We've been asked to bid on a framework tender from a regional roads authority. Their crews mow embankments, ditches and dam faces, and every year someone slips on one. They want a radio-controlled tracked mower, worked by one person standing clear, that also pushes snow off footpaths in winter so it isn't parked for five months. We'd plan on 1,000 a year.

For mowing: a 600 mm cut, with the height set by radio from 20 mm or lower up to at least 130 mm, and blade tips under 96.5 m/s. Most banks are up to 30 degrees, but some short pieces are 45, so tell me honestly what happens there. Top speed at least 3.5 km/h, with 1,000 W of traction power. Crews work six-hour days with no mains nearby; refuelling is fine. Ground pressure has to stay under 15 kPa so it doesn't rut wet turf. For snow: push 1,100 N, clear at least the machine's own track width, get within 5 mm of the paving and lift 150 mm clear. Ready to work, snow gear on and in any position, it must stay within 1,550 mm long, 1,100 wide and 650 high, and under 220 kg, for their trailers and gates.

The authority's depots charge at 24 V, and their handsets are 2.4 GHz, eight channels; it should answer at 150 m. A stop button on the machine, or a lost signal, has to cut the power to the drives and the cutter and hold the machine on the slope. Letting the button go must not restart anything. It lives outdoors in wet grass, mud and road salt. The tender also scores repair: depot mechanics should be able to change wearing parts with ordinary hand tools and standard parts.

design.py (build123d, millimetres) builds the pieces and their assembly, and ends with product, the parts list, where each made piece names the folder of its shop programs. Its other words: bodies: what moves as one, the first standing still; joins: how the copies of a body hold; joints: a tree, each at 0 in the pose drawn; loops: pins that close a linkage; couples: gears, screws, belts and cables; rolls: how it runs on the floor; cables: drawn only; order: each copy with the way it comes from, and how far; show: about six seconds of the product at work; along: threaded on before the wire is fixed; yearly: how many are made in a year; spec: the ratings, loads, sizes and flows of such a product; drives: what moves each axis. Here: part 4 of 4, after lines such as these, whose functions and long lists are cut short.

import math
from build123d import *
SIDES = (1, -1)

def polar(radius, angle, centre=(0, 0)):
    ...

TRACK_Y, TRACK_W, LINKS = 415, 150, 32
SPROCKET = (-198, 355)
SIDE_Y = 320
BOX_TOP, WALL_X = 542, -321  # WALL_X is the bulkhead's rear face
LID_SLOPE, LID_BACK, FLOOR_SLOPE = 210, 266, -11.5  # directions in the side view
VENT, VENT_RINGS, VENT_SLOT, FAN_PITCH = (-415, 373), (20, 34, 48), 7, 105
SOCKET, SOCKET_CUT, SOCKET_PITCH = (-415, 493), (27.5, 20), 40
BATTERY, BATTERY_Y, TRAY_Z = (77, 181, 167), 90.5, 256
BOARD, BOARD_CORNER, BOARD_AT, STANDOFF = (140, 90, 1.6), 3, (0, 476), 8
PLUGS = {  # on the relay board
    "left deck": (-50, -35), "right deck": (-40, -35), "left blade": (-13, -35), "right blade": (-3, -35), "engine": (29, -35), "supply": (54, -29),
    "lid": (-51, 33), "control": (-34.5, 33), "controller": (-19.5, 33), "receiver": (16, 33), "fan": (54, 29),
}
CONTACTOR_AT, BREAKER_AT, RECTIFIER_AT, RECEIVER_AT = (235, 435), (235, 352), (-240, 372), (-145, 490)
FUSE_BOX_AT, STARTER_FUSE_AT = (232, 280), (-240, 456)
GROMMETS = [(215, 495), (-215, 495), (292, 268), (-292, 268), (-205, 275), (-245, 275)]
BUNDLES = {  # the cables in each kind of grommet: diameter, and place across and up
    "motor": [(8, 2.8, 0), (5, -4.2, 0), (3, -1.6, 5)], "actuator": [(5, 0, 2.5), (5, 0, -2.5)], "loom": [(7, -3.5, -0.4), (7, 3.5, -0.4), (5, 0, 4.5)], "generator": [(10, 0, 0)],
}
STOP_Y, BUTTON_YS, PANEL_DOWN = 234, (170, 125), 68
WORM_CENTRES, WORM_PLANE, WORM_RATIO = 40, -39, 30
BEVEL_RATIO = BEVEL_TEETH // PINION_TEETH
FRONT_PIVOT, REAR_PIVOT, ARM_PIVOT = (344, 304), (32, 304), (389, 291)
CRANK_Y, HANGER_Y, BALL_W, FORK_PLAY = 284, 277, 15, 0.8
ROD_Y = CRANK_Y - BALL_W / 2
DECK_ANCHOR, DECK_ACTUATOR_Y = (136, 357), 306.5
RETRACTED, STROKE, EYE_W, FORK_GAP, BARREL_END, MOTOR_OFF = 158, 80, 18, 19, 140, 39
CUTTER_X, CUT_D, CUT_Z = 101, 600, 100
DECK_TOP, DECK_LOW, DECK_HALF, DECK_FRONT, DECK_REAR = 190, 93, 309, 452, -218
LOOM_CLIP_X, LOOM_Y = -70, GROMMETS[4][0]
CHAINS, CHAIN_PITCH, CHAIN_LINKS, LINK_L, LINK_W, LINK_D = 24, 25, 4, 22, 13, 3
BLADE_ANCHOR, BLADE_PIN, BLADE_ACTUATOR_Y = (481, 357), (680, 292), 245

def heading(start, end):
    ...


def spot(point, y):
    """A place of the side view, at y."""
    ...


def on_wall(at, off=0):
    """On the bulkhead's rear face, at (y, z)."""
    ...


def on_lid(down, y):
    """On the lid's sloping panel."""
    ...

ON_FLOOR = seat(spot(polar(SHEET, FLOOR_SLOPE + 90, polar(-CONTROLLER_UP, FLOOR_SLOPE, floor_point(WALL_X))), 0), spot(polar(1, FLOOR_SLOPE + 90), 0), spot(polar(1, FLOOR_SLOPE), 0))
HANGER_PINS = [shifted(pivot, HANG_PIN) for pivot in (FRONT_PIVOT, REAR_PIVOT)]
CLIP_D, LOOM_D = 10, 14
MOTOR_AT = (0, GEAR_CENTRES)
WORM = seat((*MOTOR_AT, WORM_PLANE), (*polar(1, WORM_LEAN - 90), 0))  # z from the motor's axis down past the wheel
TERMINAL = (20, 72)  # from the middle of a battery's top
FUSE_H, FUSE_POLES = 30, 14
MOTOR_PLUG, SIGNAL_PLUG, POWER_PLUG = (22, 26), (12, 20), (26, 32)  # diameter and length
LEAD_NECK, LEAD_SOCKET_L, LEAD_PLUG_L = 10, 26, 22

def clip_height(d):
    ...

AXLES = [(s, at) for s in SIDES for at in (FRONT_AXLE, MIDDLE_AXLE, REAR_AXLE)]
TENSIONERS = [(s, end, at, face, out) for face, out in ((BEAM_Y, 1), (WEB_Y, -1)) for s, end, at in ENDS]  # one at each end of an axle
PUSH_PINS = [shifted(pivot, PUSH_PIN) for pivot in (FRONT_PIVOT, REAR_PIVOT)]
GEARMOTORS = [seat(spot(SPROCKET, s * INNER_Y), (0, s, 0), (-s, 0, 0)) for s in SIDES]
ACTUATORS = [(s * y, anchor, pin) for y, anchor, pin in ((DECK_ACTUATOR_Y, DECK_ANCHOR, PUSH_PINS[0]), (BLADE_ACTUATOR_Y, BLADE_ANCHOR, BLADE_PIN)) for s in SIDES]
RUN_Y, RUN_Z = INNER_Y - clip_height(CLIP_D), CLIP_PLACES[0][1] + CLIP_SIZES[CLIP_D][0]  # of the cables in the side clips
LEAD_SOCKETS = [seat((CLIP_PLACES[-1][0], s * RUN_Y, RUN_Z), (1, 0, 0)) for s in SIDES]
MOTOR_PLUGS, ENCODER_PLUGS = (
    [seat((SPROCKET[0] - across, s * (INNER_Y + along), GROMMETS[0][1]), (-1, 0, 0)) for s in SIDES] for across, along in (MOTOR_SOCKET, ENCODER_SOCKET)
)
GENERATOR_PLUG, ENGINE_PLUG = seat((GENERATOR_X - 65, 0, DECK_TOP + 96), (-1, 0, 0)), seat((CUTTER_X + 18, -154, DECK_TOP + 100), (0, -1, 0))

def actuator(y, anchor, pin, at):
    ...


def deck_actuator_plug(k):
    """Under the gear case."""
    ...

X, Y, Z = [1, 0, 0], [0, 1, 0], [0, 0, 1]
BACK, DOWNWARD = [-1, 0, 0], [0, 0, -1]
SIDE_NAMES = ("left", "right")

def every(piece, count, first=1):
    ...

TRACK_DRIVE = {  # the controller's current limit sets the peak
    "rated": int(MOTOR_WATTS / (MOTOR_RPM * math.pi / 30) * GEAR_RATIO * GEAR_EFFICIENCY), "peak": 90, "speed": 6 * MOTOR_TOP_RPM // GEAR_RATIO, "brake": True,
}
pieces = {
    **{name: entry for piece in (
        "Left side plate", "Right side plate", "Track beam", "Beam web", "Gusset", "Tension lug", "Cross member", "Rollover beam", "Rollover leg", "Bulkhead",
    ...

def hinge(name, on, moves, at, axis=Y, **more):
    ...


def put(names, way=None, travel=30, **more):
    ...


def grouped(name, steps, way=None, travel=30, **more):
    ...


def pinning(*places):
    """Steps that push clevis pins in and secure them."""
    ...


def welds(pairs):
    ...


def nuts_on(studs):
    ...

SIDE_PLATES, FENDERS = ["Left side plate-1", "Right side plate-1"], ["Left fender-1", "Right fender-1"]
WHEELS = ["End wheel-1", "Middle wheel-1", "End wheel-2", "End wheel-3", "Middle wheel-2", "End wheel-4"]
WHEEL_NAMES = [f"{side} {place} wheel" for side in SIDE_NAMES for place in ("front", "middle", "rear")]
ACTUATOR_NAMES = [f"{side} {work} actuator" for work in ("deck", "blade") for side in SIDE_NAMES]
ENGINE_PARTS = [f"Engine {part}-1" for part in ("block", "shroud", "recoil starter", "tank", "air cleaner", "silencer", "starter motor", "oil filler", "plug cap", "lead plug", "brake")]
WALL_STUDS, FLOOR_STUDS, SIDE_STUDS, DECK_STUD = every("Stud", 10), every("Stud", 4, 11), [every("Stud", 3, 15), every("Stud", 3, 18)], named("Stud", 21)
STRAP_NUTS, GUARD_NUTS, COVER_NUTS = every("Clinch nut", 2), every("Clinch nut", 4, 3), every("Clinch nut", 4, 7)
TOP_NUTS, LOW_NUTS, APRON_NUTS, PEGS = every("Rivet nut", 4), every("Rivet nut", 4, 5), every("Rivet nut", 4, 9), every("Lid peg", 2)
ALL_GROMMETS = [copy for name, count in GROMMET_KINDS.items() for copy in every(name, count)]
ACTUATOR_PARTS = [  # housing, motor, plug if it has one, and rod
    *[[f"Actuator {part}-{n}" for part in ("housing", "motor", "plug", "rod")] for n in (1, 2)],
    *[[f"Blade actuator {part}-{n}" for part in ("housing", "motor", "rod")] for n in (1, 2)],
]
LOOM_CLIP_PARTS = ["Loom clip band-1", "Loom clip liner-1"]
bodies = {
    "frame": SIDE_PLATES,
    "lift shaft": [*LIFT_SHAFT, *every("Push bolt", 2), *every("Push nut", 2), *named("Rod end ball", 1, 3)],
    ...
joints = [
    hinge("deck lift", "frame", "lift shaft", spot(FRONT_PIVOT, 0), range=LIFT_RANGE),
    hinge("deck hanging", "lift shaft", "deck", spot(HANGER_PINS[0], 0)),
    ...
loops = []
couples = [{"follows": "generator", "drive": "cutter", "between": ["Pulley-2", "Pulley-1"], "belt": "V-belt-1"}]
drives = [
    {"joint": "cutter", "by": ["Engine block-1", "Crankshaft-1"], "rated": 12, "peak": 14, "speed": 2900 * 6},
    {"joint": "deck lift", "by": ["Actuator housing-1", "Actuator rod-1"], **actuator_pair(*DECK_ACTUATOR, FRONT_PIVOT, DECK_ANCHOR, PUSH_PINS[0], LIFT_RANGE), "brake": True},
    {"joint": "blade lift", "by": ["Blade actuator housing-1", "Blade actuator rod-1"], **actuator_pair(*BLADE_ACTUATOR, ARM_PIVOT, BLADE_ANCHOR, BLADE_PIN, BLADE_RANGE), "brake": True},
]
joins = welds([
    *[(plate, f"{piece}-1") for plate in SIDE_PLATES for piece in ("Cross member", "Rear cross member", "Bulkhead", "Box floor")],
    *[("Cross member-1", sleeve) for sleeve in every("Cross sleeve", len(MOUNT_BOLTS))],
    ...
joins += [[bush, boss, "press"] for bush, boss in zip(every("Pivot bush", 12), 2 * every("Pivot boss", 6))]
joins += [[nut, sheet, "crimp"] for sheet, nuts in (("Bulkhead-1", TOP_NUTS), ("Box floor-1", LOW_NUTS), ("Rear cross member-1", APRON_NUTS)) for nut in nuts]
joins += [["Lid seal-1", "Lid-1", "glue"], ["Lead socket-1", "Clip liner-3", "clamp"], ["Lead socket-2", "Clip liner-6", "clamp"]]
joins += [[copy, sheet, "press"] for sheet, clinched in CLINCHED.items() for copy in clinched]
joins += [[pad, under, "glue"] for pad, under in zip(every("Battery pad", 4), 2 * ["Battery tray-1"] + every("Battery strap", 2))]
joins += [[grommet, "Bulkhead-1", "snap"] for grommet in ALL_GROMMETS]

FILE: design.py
for k, ((side, at), name, disc) in enumerate(zip(AXLES, WHEEL_NAMES, WHEELS)):
    outer_rings = every("Wheel bearing outer ring", 2, 2 * k + 1)
    bodies[name] = [disc, *outer_rings, f"Circlip-{k + 1}"]
    joints.append(hinge(name, "frame", name, spot(at, side * TRACK_Y)))
    couples.append({"follows": name, "drive": f"{SIDE_NAMES[k // 3]} track", "between": [disc, f"Sprocket-{k // 3 + 1}"], "belt": f"Rubber track-{k // 3 + 1}"})
    joins += [[outer, disc, "press"] for outer in outer_rings] + [[f"Circlip-{k + 1}", disc, "snap"]]

for n, (side, name, plate, gearmotor) in enumerate(zip(SIDES, SIDE_NAMES, SIDE_PLATES, GEARMOTORS), 1):
    worm = gearmotor * WORM
    bodies[f"{name} sprocket"] = [f"{piece}-{n}" for piece in ("Sprocket", "Sprocket hub", "Sprocket key", "Output shaft", "Worm wheel", "End washer", "End bolt with thread lock")]
    bodies[f"{name} worm"] = [f"Worm-{n}"]
    bodies[f"{name} rotor"] = [f"Motor rotor-{n}", f"Brake disc-{n}"]
    bodies[f"{name} rear crank"] = [f"Rear crank-{n}", f"Tie rod bolt-{n}", f"Tie rod nut-{n}", f"Rod end ball-{2 * n}"]
    bodies[f"{name} tie rod"] = [f"Tie rod-{n}", *every("Rod end", 2, 2 * n - 1), *every("Jam nut", 2, 2 * n - 1)]
    joints += [
        hinge(f"{name} track", "frame", f"{name} sprocket", spot(SPROCKET, side * TRACK_Y)),
        hinge(f"{name} worm", "frame", f"{name} worm", worm.position, worm.z_axis.direction),
        hinge(f"{name} rotor", "frame", f"{name} rotor", (gearmotor * Pos(*MOTOR_AT)).position),
        hinge(f"{name} rear crank", "frame", f"{name} rear crank", spot(REAR_PIVOT, side * CRANK_Y)),
        hinge(f"{name} tie rod", "lift shaft", f"{name} tie rod", spot(PUSH_PINS[0], side * ROD_Y)),
    ]
    loops += [
        {"between": [f"{name} rear crank", "deck"], "at": spot(HANGER_PINS[1], side * CRANK_Y), "axis": Y},
        {"between": [f"{name} tie rod", f"{name} rear crank"], "at": spot(PUSH_PINS[1], side * ROD_Y), "axis": Y},
    ]
    couples += [
        {"follows": f"{name} worm", "drive": f"{name} track", "ratio": side * WORM_RATIO, "between": [f"Worm-{n}", f"Worm wheel-{n}"], "unit": True},
        {"follows": f"{name} rotor", "drive": f"{name} worm", "ratio": side * BEVEL_RATIO, "between": [f"Motor rotor-{n}", f"Worm-{n}"], "unit": True},
    ]
    drives.append({"joint": f"{name} track", "by": [f"Motor stator-{n}", f"Motor rotor-{n}"], **TRACK_DRIVE})
    beam, gussets = f"Track beam-{n}", every("Gusset", 3, 3 * n - 2)
    joins += welds([
        *[(plate, copy) for copy in (beam, FENDERS[n - 1], f"Rollover leg-{n}", f"Actuator bracket-{n}", f"Lid ledge-{n}", *gussets, *every("Pivot boss", 3, 3 * n - 2))],
        *[(beam, copy) for copy in (f"Beam web-{n}", *gussets, *every("Tension lug", 2, 2 * n - 1))],
        *[(f"Beam web-{n}", lug) for lug in every("Tension lug", 2, 2 * n + 3)],
        (f"Fork boss-{2 * n - 1}", f"Front crank-{n}"), (f"Fork boss-{2 * n}", f"Crank cheek-{2 * n - 1}"),
        ("Rollover beam-1", f"Rollover leg-{n}"), (f"Cheek tie-{n}", f"Front crank-{n}"), (f"Cheek tie-{n}", f"Crank cheek-{2 * n - 1}"),
    ])

for name, parts, (y, anchor, pin), lifted in zip(ACTUATOR_NAMES, ACTUATOR_PARTS, ACTUATORS, ("lift shaft", "lift shaft", "snow blade", "snow blade")):
    out = math.dist(anchor, pin) - RETRACTED
    bodies[name], bodies[f"{name} rod"] = parts[:-1], parts[-1:]
    joints += [
        hinge(f"{name} eye", "frame", name, spot(anchor, y)),
        {"name": name, "type": "slide", "on": name, "moves": f"{name} rod", "at": spot(pin, y), "axis": spot(polar(1, heading(anchor, pin)), 0), "range": [-out, STROKE - out]},
    ]
    loops.append({"between": [f"{name} rod", lifted], "at": spot(pin, y), "axis": Y})


def side_plate_steps(n):
    inboard = (0, -SIDES[n - 1], 0)
    return [put([SIDE_PLATES[n - 1]]), put(SIDE_STUDS[n - 1], (0, SIDES[n - 1], 0), 20), put([*every("Pivot boss", 3, 3 * n - 2), f"Actuator bracket-{n}", f"Lid ledge-{n}"], inboard)]


def beam_steps(n):
    outboard = (0, SIDES[n - 1], 0)
    web = [put([f"Beam web-{n}"]), put(every("Tension lug", 2, 2 * n + 3), (0, -SIDES[n - 1], 0))]
    beam = [put([f"Track beam-{n}"]), *grouped(f"beam web {n}", web, DOWNWARD), put(every("Tension lug", 2, 2 * n - 1), outboard)]
    return [*grouped(f"track beam {n}", beam, outboard), put(every("Gusset", 3, 3 * n - 2), outboard, 70), put([FENDERS[n - 1]], Z)]


def wheel_steps(k):
    outboard, n = (0, AXLES[k][0], 0), 2 * k + 1
    inboard = (0, -AXLES[k][0], 0)
    bearing = [[f"Wheel bearing {part} ring-{i}" for part in ("inner", "outer")] for i in (n, n + 1)]
    steps = [
        put([WHEELS[k]]), put(bearing[0], outboard, 50), put([f"Axle-{k + 1}"], inboard, 70), put([f"Axle sleeve-{n}"], outboard, 40), put(bearing[1], outboard, 30),
        put([f"Circlip-{k + 1}"], outboard, 15), put([f"Axle sleeve-{n + 1}"], outboard, 15),
    ]
    return grouped(WHEEL_NAMES[k], steps, DOWNWARD, 130)


def tensioner_steps(k):
    end, n = TENSIONERS[k][1], k + 1
    steps = [put([f"Tension screw-{n}"]), put([f"Tension nut-{2 * n - 1}"], (-end, 0, 0), 80)]
    return [*grouped(f"tensioner {n}", steps, (end, 0, 0), 70), put([f"Tension nut-{2 * n}"], (-end, 0, 0), 60), put([f"Tension yoke-{n}"], (end, 0, 0))]


def drive_steps(n):
    side = SIDES[n - 1]
    outboard = (0, side, 0)
    gearmotor = [f"{part}-{n}" for part in ("Gear case", "Motor housing", "Motor stator", "Motor rotor", "Motor encoder", "Worm", "Worm wheel", "Output shaft", "Output seal")]
    gearmotor += [f"{part}-{n}" for part in ("Motor brake", "Brake disc", "Motor plug", "Encoder plug", "Worm thrust bearing", "Worm bearing")]
    gearmotor += [copy for part in ("Rotor bearing", "Output bearing") for copy in every(part, 2, 2 * n - 1)]
    return [
        put(every("Inner axle bolt", 3, 3 * n - 2), (0, -side, 0), 22), put(every("Outer axle bolt", 3, 3 * n - 2), outboard),
        put(gearmotor, path=[[0, -130 * side, 0], [0, 0, 300]]), put(every("Gearmotor bolt", 4, 4 * n - 3), outboard), put([f"Sprocket key-{n}"], Z, 10),
        *[put([f"{piece}-{n}"], outboard, 45) for piece in ("Sprocket hub", "Sprocket", "End washer", "End bolt with thread lock")],
        put([f"Rubber track-{n}"], in_place="wound"),  # endless: levered on with the end axles slid in
    ]


def lift_end_steps(n):
    outboard, inboard = (0, SIDES[n - 1], 0), (0, -SIDES[n - 1], 0)
    cheek = [put([f"Crank cheek-{2 * n - 1}"]), put([f"Fork boss-{2 * n}"], inboard)]
    return [
        *[put([copy], outboard, 90) for copy in (f"Crank cheek-{2 * n}", f"Front crank-{n}", f"Fork boss-{2 * n - 1}", f"Cheek tie-{n}")],
        *grouped(f"outer cheek {n}", cheek, outboard, 90),
    ]


def tie_rod_steps(n):
    steps, side = [put([f"Tie rod-{n}"])], SIDES[n - 1]
    for k, way in enumerate((X, BACK), 2 * n - 1):
        steps += [put([f"Jam nut-{k}"], way), put([f"Rod end-{k}", f"Rod end ball-{k}"], way)]
    return [
        *grouped(f"tie rod {n}", steps, path=[[-30, 0, 0], [0, 0, 60]]),
        put([f"Tie rod bolt-{n}"], (0, -side, 0), 38), put([f"Tie rod nut-{n}"], path=[[0, 15 * side, 0], [0, 0, 100]]),
        put(ACTUATOR_PARTS[n - 1], path=[[4, 0, 20], [0, 0, 80]]), put([f"Push bolt-{n}"], (0, side, 0), 85), put([f"Push nut-{n}"], (0, -side, 0), 20),
    ]


LID_OUT, BACK_OUT, FLOOR_UP = (spot(polar(1, angle), 0) for angle in (LID_SLOPE - 90, LID_BACK - 90, FLOOR_SLOPE + 90))
LID_IN, RIGHT = spot(polar(1, LID_SLOPE + 90), 0), (0, -1, 0)
OVER_THE_LIP, PAST_THE_LEDGE, BATTERY_TILT = [[-70, 0, 0], [0, 0, 60], [-160, 0, 0]], [[0, -30, 0], [0, 0, 30], [-220, 0, 0]], 15
PAST_THE_RIGHT_LEDGE = [[0, 30, 0], [0, 0, 30], [-220, 0, 0]]
BATTERY_WAY = {  # it tips back on its heel and lifts out between board and controller
    "turn": {"at": [WALL_X - BATTERY[0], 0, TRAY_Z], "axis": RIGHT, "angle": BATTERY_TILT}, "path": [spot(polar(70, 90 + BATTERY_TILT), 0), [-200, 0, 0]],
}
order = [
    *side_plate_steps(2),
    *grouped("rear box", [
        put(["Bulkhead-1"]), put(WALL_STUDS + STRAP_NUTS, X, 20), put(PEGS, LID_IN, 15),
        *grouped("box floor", [put(["Box floor-1"]), put(FLOOR_STUDS, -Vector(FLOOR_UP), 20)], BACK),
        put(["Battery tray-1"], path=[[-20, 0, 20], [-200, 0, 130]]), put(["Battery stop-1"], Z),
    ], Y),
    *grouped("cross member", [put(["Cross member-1"]), put(every("Cross sleeve", 4), X, 45), put(["Cross sleeve-5"], Z, 45)], Y),
    put(["Rear cross member-1"], Y),
    *grouped("rollover beam", [put(["Rollover beam-1"]), put(["Rollover leg-1"], Y), put(["Rollover leg-2"], RIGHT)], Y),
    *grouped("left side", side_plate_steps(1), Y, 40),
    *beam_steps(1), *beam_steps(2),
    put(every("Pivot bush", 3), RIGHT, 20), put(every("Pivot bush", 3, 4), Y, 20), put(every("Pivot bush", 3, 7), Y, 20), put(every("Pivot bush", 3, 10), RIGHT, 20),
    put(TOP_NUTS, LID_OUT, 15), put(LOW_NUTS, BACK_OUT, 15), put(APRON_NUTS, X, 15),
    put(["Rear apron-1"], X), put(["Apron bar-1"], X), put(every("Apron bolt with thread lock", 4), X),
    *[step for k in range(6) for step in wheel_steps(k)],
    *[step for k in range(len(TENSIONERS)) for step in tensioner_steps(k)],
    *[put(names, way) for n, way in enumerate(3 * [RIGHT] + 3 * [Y], 1) for names in ([f"Clip band-{n}", f"Clip liner-{n}"], nuts_on(sum(SIDE_STUDS, [])[n - 1 : n]))],
    *[put([f"Lead socket-{n}", f"Lead plug-{n}"], X, 25) for n in (1, 2)],
    put(["Rear crank-1"], RIGHT), put(["Rear crank-2"], Y), *pinning(REAR_PIVOT),
    *drive_steps(1), *drive_steps(2),
    *grouped("blade mount", [put(["Mount angle-1"]), put(every("Mount horn", 4), Z)], X, 50),
    put(every("Mount bolt", 4), X, 65), put(["Mount bolt-5"], Z, 65), put(every("Mount nut", 4), BACK, 18), put(["Mount nut-5"], DOWNWARD, 18),
    *grouped("lift shaft", [
        put(["Lift tube-1"]),
        *lift_end_steps(1), *lift_end_steps(2),
    ], Z, 150),
    *pinning(FRONT_PIVOT),
    *grouped("deck", [
        put(["Deck-1"]), put(GUARD_NUTS, Z, 10), put(COVER_NUTS + DECK_STUD, DOWNWARD, 20), put(every("Deck hanger", 4), Z),
        put(["Deck skirt-1"], BACK),
        put(LOOM_CLIP_PARTS, Z), put(nuts_on(DECK_STUD), Z),
        *grouped("flap", [put(["Front flap-1"]), put(every("Curtain chain", CHAINS), DOWNWARD)], X, 50),
        put(["Flap bolt-1"], Y), put(["Flap bolt-2"], RIGHT), put(["Flap nut-1"], RIGHT, 16), put(["Flap nut-2"], Y, 16),
        put(["Generator stator-1", "Generator rotor-1", "Generator plug-1"], Z, 50), put(every("Generator bolt with thread lock", 4), DOWNWARD),
        put(["Generator cover-1"], Z, 130), put(every("Cover bolt", 4), Z),
        put([*ENGINE_PARTS, "Crankshaft-1"], Z, 100), put(every("Engine bolt with thread lock", 3), DOWNWARD),
        put(["Crankshaft key-1", "Generator key-1"], X, 10), put(every("Pulley", 2), DOWNWARD, 75),
        put(["End washer-4"], DOWNWARD), put(["End bolt with thread lock-4"], DOWNWARD), put(["V-belt-1"], in_place="wound"),  # endless: laid on with the generator slid forward
        *grouped("belt guard", [put(["Belt guard-1"]), put(["Guard end-1"], X)], DOWNWARD, 170), put(every("Guard bolt", 4), DOWNWARD), put(["Cutter hub-1"], DOWNWARD, 55),
        *grouped("cutter bar", [
            put(["Blade carrier-1"]), *[step for n in (1, 2) for step in grouped(f"blade {n}", [put([f"Blade bolt-{n}"]), put([f"Cutter blade-{n}"], Z)], DOWNWARD)],
            put(every("Blade nut", 2), Z),
        ], DOWNWARD),
        put(every("Carrier bolt with thread lock", 2), DOWNWARD), put(["End washer-3"], DOWNWARD), put(["End bolt with thread lock-3"], DOWNWARD),
    ], DOWNWARD, 460),
    *pinning(*HANGER_PINS),
    *tie_rod_steps(1), *tie_rod_steps(2),
    *pinning(DECK_ANCHOR),
    put(ALL_GROMMETS, BACK, 10),
    put(["Fan filter-1"], path=PAST_THE_LEDGE), put(["Fan frame-1", "Fan rotor-1"], path=PAST_THE_LEDGE), put(["Fan filter-2"], path=PAST_THE_RIGHT_LEDGE),
    *[step for n, way in ((1, Y), (2, RIGHT)) for step in grouped(f"vent hood {n}", [put([f"Vent hood-{n}"]), put([f"Hood top-{n}"], Z)], way, 60)],
    put(every("Fan screw", 4), Y, 45), put(every("Fan nut", 4), path=PAST_THE_LEDGE),
    put(every("Filter screw", 4), RIGHT), put(every("Fan nut", 4, 5), path=PAST_THE_RIGHT_LEDGE),
    put(["Charging socket-1"], Y), put(every("Socket screw", 2), Y),
    put(["Fuse box-1", "Breaker-1", "Rectifier-1"], path=OVER_THE_LIP), put(nuts_on(WALL_STUDS[2:8]), path=OVER_THE_LIP),
    put(["Contactor-1", "Starter fuse-1", "Receiver-1", *every("Standoff", 6)], BACK, 230), put([*nuts_on(WALL_STUDS[:2] + WALL_STUDS[8:]), *every("Receiver screw", 2)], BACK, 230),
    put(["Relay board-1"], path=[[-30, 0, 0], [0, 0, -20], [-200, 0, 0]]), put(every("Board screw", 6), path=[[-40, 0, 0], [0, 0, -10], [-190, 0, 0]]),
    *[put(names, path=[list(20 * Vector(FLOOR_UP)), [0, 0, 50], [-150, 0, 0]]) for names in (["Servo controller-1"], nuts_on(FLOOR_STUDS))],
    *[put([f"Battery pad-{n}"], (0, -side, 0), 20) for n, side in enumerate(SIDES, 1)], *[put([copy], **BATTERY_WAY) for copy in every("Battery", 2)],
    *[step for n in (1, 2) for step in grouped(f"strap {n}", [put([f"Battery strap-{n}"]), put([f"Battery pad-{n + 2}"], X, 10)], BACK, 100)], put(every("Strap bolt", 2), BACK),
    *grouped("lid", [
        put(["Lid-1"]), put(["Lid seal-1"], LID_IN), put(["Emergency stop body-1", "Emergency stop head-1", "Power button-1", "Start button-1"], LID_OUT, 40),
        put(["Emergency stop nut-1", "Power button nut-1", "Start button nut-1"], LID_IN, 35), put(["Emergency stop contacts-1"], LID_IN),
    ], LID_OUT, 80),
    put(every("Lid screw with thread lock", 4), LID_OUT), put(every("Lid screw with thread lock", 4, 5), BACK_OUT),
    *[put(parts, X, 40) for parts in ACTUATOR_PARTS[2:]], *pinning(BLADE_ANCHOR),
    *grouped("snow blade", [
        put(["Snow blade-1"]), put(["Edge strip-1"], DOWNWARD), put(["Top bar-1"], BACK), put(every("Blade lug", 4), BACK), put(["Blade arm-1"], Y),
        put(["Box brace-1"], RIGHT), put(["Blade arm-2"], RIGHT), put(["Round brace-1"], Y, 670),
    ], X, 150),
    *pinning(ARM_PIVOT, BLADE_PIN),
]

RED, ORANGE = "#b01c14 plastic", "#c8551b plastic"


def laid(body, d, corners):
    """The points of a cable that runs straight from corner to corner, with bends of 3.5 diameters."""
    corners = [Vector(corner) for corner in corners]
    ways = [(b - a).normalized() for a, b in zip(corners, corners[1:])]
    points = [(corners[0], ways[0])]
    for corner, before, after in zip(corners[1:], ways, ways[1:]):
        reach = 3.5 * d * math.tan(math.radians(before.get_angle(after) / 2))
        points += [(corner - before * reach, before), (corner + after * reach, after)]
    return [[body, list(at), list(way)] for at, way in (*points, (corners[-1], ways[-1]))]


def cable(d, *corners, finish="black rubber", then=None):
    """A cable on the frame; then gives the body and the corners that it hangs over to."""
    return {"d": d, "finish": finish, "through": laid("frame", d, corners) + (laid(then[0], d, then[1:]) if then else [])}


def moved(point, x=0, y=0, z=0):
    return Vector(point) + Vector(x, y, z)


def plug(name, off=0):
    return (on_wall(BOARD_AT, STANDOFF + BOARD[2] + off) * Pos(*PLUGS[name])).position


def rail(y, up=0):
    """Over the controller's terminals."""
    return (ON_FLOOR * Pos(-24, y, 48 + up)).position


def pole(y, x=0):
    return Vector(WALL_X - BATTERY[0] / 2 - TERMINAL[0] + x, y, TRAY_Z + BATTERY[2] + 4)


def behind_lid(y, depth, down=0):
    return (on_lid(PANEL_DOWN + down, y) * Pos(0, 0, -depth)).position


def drive_cables(side):
    """Phases, encoder and brake, side by side through one grommet."""
    k, (y, z) = SIDES.index(side), GROMMETS[0]
    (phases, phases_y, _), (encoder, encoder_y, _), (brake, brake_y, brake_z) = [(d, side * (y + across), z + up) for d, across, up in BUNDLES["motor"]]
    motor_x, signal = MOTOR_PLUGS[k].position.X - MOTOR_PLUG[1], moved(ENCODER_PLUGS[k].position, -SIGNAL_PLUG[1])
    return [
        cable(phases, rail(side * 36), rail(side * 36, 150), (-405, side * 110, z), (-405, phases_y, z), (motor_x, phases_y, z)),
        cable(encoder, rail(side * 25), rail(side * 25, 160), (-392, side * 90, z), (-392, encoder_y, z), (-296, encoder_y, z), (-296, signal.Y, z), signal),
        cable(brake, rail(side * 19), rail(side * 19, 170), (-385, side * 85, brake_z), (-385, brake_y, brake_z), (motor_x, brake_y, brake_z)),
    ]


def lid_cable(d, y, depth, over, pins, down=0):
    """Two cores from a button, in a loop to its pair of pins in the lid's plug."""
    ends = [moved(plug("lid", off), y=pins) for off in (45, 0)]
    return cable(d, behind_lid(y, depth, down), behind_lid(y, depth + 26, down), (-495, y - 14, 390), (-450, y - 30, 390), over, *ends)


def fuse_pole(at, y, z=0):
    return Vector(WALL_X - FUSE_H, at[0] + y, at[1] + z)


def coil_cable(pin, high, end, off, **more):
    """From the board's control plug, along under the roof, to the contactor's coil."""
    start = moved(plug("control"), y=pin)
    return cable(2.4, start, moved(start, -18), (start.X - 18, start.Y, high), (start.X - 18, end.Y - 30, high), (end.X - off, end.Y, high - 20), moved(end, -off), end, **more)

def actuator_cables(k):
    """The snow blade's lead parts at the last clip, so that the blade comes off without opening the box."""
    side, blade = SIDES[k % 2], k > 1
    name, lane, shift = ACTUATOR_NAMES[k], -362 - 7 * blade, BUNDLES["actuator"][blade][2]
    start, (y, z) = plug(name.removesuffix(" actuator")), GROMMETS[2]
    run_y, run_z, high = side * RUN_Y, RUN_Z + shift, 483
    corners = [
        start, (lane, start.Y, start.Z), (lane, start.Y, high), (lane, side * 275, high), (lane, side * 275, 310), (lane, side * y, z + shift),
        (-295, side * y, z + shift), (-255, run_y, run_z),
    ]
    if not blade:
        lead = [(deck_actuator_plug(k) * Pos(0, 0, SIGNAL_PLUG[1] + off)).position for off in (4, 0)]
        return [cable(5, *corners, (164, run_y, run_z), (164, run_y, 297), then=[name, *lead])]
    socket, place = LEAD_SOCKETS[k % 2].position, actuator(*ACTUATORS[k], BLADE_ANCHOR)
    gland = [(place * Pos(MOTOR_OFF, 0, along)).position for along in (5, 11)]
    return [
        cable(5, *corners, (190, run_y, run_z), moved(socket, -30), moved(socket, -LEAD_NECK), finish=ORANGE),
        cable(5, moved(socket, LEAD_SOCKET_L + LEAD_PLUG_L), moved(socket, 66), (318, run_y, 332), (420, run_y, 338), (445, side * 292, 368), finish=ORANGE, then=[name, *gland]),
    ]


def loom_cable(k, start, end, **more):
    """One of three that pass the same grommet, arch over to the deck and leave its clip for the engine."""
    d, y, up = BUNDLES["loom"][k]
    low, floor = GROMMETS[4][1], DECK_TOP + clip_height(LOOM_D)
    path = [(WALL_X, low), (-285, low), (-250, 375), (-195, 375), (-155, 375), (-126, 245), (-116, floor), (LOOM_CLIP_X + 30, floor)]
    ways = [heading(a, b) for a, b in zip(path, path[1:])]
    bundle = [spot(polar(up / math.cos(math.radians(a - b) / 2), (a + b) / 2 + 90, at), LOOM_Y + y) for at, a, b in zip(path, ways[:1] + ways, ways + ways[-1:])]
    return cable(d, *start, (start[-1][0], LOOM_Y + y, low + up), *bundle[1:4], then=["deck", *bundle[5:], *end], **more)


#   24 V battery: two 12 V 20 Ah blocks in series, with no tap, behind a 100 A thermal breaker; 16 mm2 leads.
#   24 V engine: the 80 A fuse, ahead of the breaker, guards the 10 mm2 leads of the starter (30 A for seconds) and of the rectifier
#     (28 V, 55 A from the generator in 3 x 6 mm2), so a trip parts all else from both sources. An earth lead returns from the crankcase.
#   28 V socket: 3 A through the 5 A fuse and the diode, which keeps its pins dead.
#   24 V switched: the 150 A contactor feeds the servo controller (2 x 30 A, 2 x 70 A peak) and, through the 15 A fuse and 1.5 mm2,
#     the relay board's contacts: 7.5 A fuses for each pair of actuators, 3 A for the starter's solenoid.
#   24 V control: from the breaker through the 3 A fuse and the power button, for the fan and the board's 5 V converter (processor, receiver).
#   24 V safe, 1.9 A: from the control rail through the board's holding relay and both contacts of the stop button in series.
#     It feeds the contactor's coil, the controller's enable input and brake outputs, the flywheel brake's magnet and every relay coil; no motor can feed it back.
#   Rectifier, socket and board return to the controller's minus terminals, and those to the battery.
# Loads
#   Track motors: one channel of the servo controller each, 3 x 4 mm2; their encoders by a screened cable beside it.
#     Each channel is limited to 37 A, and shorts its phases when the enable drops, so that a fast motor cannot raise the rail.
#   Track brakes: one brake output each, 2 x 0.5 mm2 and 0.5 A; springs close them at standstill and whenever the safe rail drops.
#   Actuators: two 16 A reversing relays for each pair, 2 x 1 mm2 and 2 A for each actuator; the limit switches are built in.
#   Starter solenoid and ignition: one relay each, in one cable; the ignition is earthed unless its relay is held.
#   Flywheel brake: 0.5 A from the safe rail over the ignition relay's second pole, in the same cable; its spring closes it when that relay drops.
#   Stop button: drops the safe rail, which cuts the drives, closes the brakes and stops the engine. Releasing it starts nothing:
#     the start button must pull the holding relay in again, and cranks the engine if it is kept down.
#   Lid buttons, fan and receiver: plugs of the relay board, which passes the two track signals on to the controller.
# The leads to the lid hang in loops, so that it can be laid aside; those to the deck have slack for its whole lift.
OUTER, INNER = BATTERY_Y + TERMINAL[1], BATTERY_Y - TERMINAL[1]
BREAKER_IN, BREAKER_OUT = (Vector(WALL_X - 46, BREAKER_AT[0] + y, BREAKER_AT[1]) for y in (-16, 16))
CONTACTOR_OUT, CONTACTOR_IN = (Vector(WALL_X - 68, CONTACTOR_AT[0] + y, CONTACTOR_AT[1]) for y in (-12, 12))
COIL_IN, COIL_OUT = (Vector(WALL_X - 56, CONTACTOR_AT[0], CONTACTOR_AT[1] + z) for z in (15, -15))
FUSE_FEED, SWITCHED_FEED = (fuse_pole(FUSE_BOX_AT, y, 7) for y in (6, -FUSE_POLES))
ACTUATOR_FUSE, CONTROL_FUSE, CHARGE_FUSE = (fuse_pole(FUSE_BOX_AT, y, -6) for y in (-FUSE_POLES, 0, FUSE_POLES))
STARTER_IN, STARTER_OUT = (fuse_pole(STARTER_FUSE_AT, s * FUSE_POLES) for s in SIDES)
RECTIFIER, (GENERATOR_Y, LOW_Z) = Vector(WALL_X - 36, *RECTIFIER_AT), GROMMETS[5]
SOCKET_PLUS, SOCKET_MINUS = (Vector(SOCKET[0] + 7 * s, SIDE_Y - 25, SOCKET[1] - 2) for s in SIDES)
STARTER = tuple(ENGINE_PLUG.position)[:2]
cables = [
    cable(8, moved(pole(-INNER), y=7), moved(pole(INNER), y=-7)),
    cable(8, pole(OUTER, -7), pole(OUTER, -55), moved(BREAKER_IN, -67), BREAKER_IN, finish=RED),
    cable(8, BREAKER_OUT, moved(BREAKER_OUT, -54), moved(CONTACTOR_IN, -32), CONTACTOR_IN, finish=RED),
    cable(8, CONTACTOR_OUT, moved(CONTACTOR_OUT, -72), rail(64, 50), rail(64), finish=RED),
    cable(8, pole(-OUTER, -7), pole(-OUTER, -80), rail(-64, 70), rail(-64)),
    cable(7, moved(pole(OUTER), z=4), moved(pole(OUTER), z=36), (-380, STARTER_IN.Y + 60, 463), moved(STARTER_IN, -29), STARTER_IN, finish=RED),
    cable(7, moved(RECTIFIER, 0, -26), moved(RECTIFIER, -55, -26), moved(STARTER_OUT, -61, -6, -8), moved(STARTER_OUT, 0, -6, -8), finish=RED),
    cable(7, moved(RECTIFIER, 0, -10, 18), moved(RECTIFIER, -85, -10, 18), (-450, -70, 345), rail(-52, 25), rail(-52)),
    cable(5, moved(BREAKER_OUT, 0, 0, -4), moved(BREAKER_OUT, -22, -5, -26), moved(FUSE_FEED, -36), FUSE_FEED, finish=RED),
    cable(5, moved(CONTACTOR_OUT, 0, 0, -4), moved(CONTACTOR_OUT, -20, -14, -30), (-404, 203, 330), moved(SWITCHED_FEED, -40), SWITCHED_FEED, finish=RED),
    cable(4, SOCKET_PLUS, moved(SOCKET_PLUS, y=-22), (-408, 273, 300), moved(CHARGE_FUSE, -52), CHARGE_FUSE, finish=RED),
    cable(4, SOCKET_MINUS, moved(SOCKET_MINUS, y=-16), (-432, 279, 400), (-445, 255, 335), (-455, 65, 330), rail(53, 18), rail(53)),
    cable(4, ACTUATOR_FUSE, moved(ACTUATOR_FUSE, -66), (-417, 190, 400), (-417, -52, 440), moved(plug("supply", 40), y=-4), moved(plug("supply"), y=-4), finish=RED),
    cable(4, rail(0), rail(0, 120), moved(plug("supply", 70), y=4, z=5), moved(plug("supply", 25), y=4), moved(plug("supply"), y=4)),
    cable(2.4, CONTROL_FUSE, moved(CONTROL_FUSE, -74), (-410, 196, 400), (-418, 190, 478), (-418, 70, 512), moved(plug("control", 40), y=3.75), moved(plug("control"), y=3.75), finish=RED),
    coil_cable(-1.25, 527, COIL_IN, 14, finish=RED), coil_cable(-3.75, 531, COIL_OUT, 24),
    lid_cable(4, BUTTON_YS[0], 30, (-446, 74, 456), -4), lid_cable(4, BUTTON_YS[1], 30, (-436, 75, 461), 0), lid_cable(4, STOP_Y, 47, (-436, 83, 465), 4, 14),
    cable(2, *[behind_lid(STOP_Y + y, depth, -14) for y, depth in ((-8, 47), (-8, 60), (8, 60), (8, 47))], finish=RED),
    cable(5, rail(11), rail(11, 140), plug("controller", 62), plug("controller")),
    cable(4, plug("receiver"), plug("receiver", 28), (WALL_X - 38, *RECEIVER_AT), (WALL_X - 15, *RECEIVER_AT)),
    cable(3, plug("fan"), plug("fan", 14), (-345, -40, 532), (-345, 270, 532), (-385, 290, 480), (-385, 300, 455), (-385, 300, VENT[1] + 52)),
    *drive_cables(1), *drive_cables(-1), *[lead for k in range(4) for lead in actuator_cables(k)],
    cable(
        10, moved(RECTIFIER, 0, -5, -20), moved(RECTIFIER, -50, -5, -20), (RECTIFIER.X - 50, GENERATOR_Y, LOW_Z), (-275, GENERATOR_Y, LOW_Z), (-275, -170, 210), (-275, -135, 210),
        then=["deck", (-275, -50, 245), (-275, 0, 286), moved(GENERATOR_PLUG.position, -POWER_PLUG[1])],
    ),
    loom_cable(0, [STARTER_OUT, (-392, STARTER_OUT.Y, STARTER_OUT.Z), (-392, LOOM_Y - 3.5, 350)], [(30, -215, 199), (75, -215, 330), (STARTER[0], -200, 330), (*STARTER, 330)], finish=RED),
    loom_cable(1, [moved(pole(-OUTER), y=-7), (pole(0).X, LOOM_Y + 3.5, pole(0).Z)], [(-10, LOOM_Y + 3.5, 199), (5, -130, 230), (CUTTER_X - 72, -51, 230)]),
    loom_cable(2, [plug("engine"), plug("engine", 20), (-351, -70, 434), (-362, LOOM_Y, 434)], [(0, LOOM_Y, 204), (70, -196, 290), moved(ENGINE_PLUG.position, y=-42), moved(ENGINE_PLUG.position, y=-SIGNAL_PLUG[1])]),
]

product = {
    "name": "Radio-controlled tracked lawn mower with snow blade",
    "yearly": 1000,
    "pieces": pieces,
    "bodies": bodies,
    "joins": joins,
    "joints": joints,
    "loops": loops,
    "couples": couples,
    "drives": drives,
    "rolls": {"along": X, "wheels": [["left track", "Sprocket-1"], ["right track", "Sprocket-2"]]},
    "cables": cables,
    "order": order,
    "show": [
        {"move": {"blade lift": -22}, "seconds": 1},
        {"move": {"deck lift": -28, "cutter": 720}, "seconds": 1.2},
        {"move": {"roll": 500, "cutter": 3240}, "seconds": 2.2, "steady": True},
        {"move": {"deck lift": 15, "blade lift": 3}, "seconds": 1.2},
        {"move": {"roll": 800}, "seconds": 1.2},
    ],
    "spec": {
        "grams": 194000,
        "size": [1320, 980, 570], "volts": 24, "watts": 1000, "use": "vehicle, outdoor",
        "loads": [{"on": "Edge strip-1", "newtons": 1100, "way": BACK}],  # the snow push
    },
}
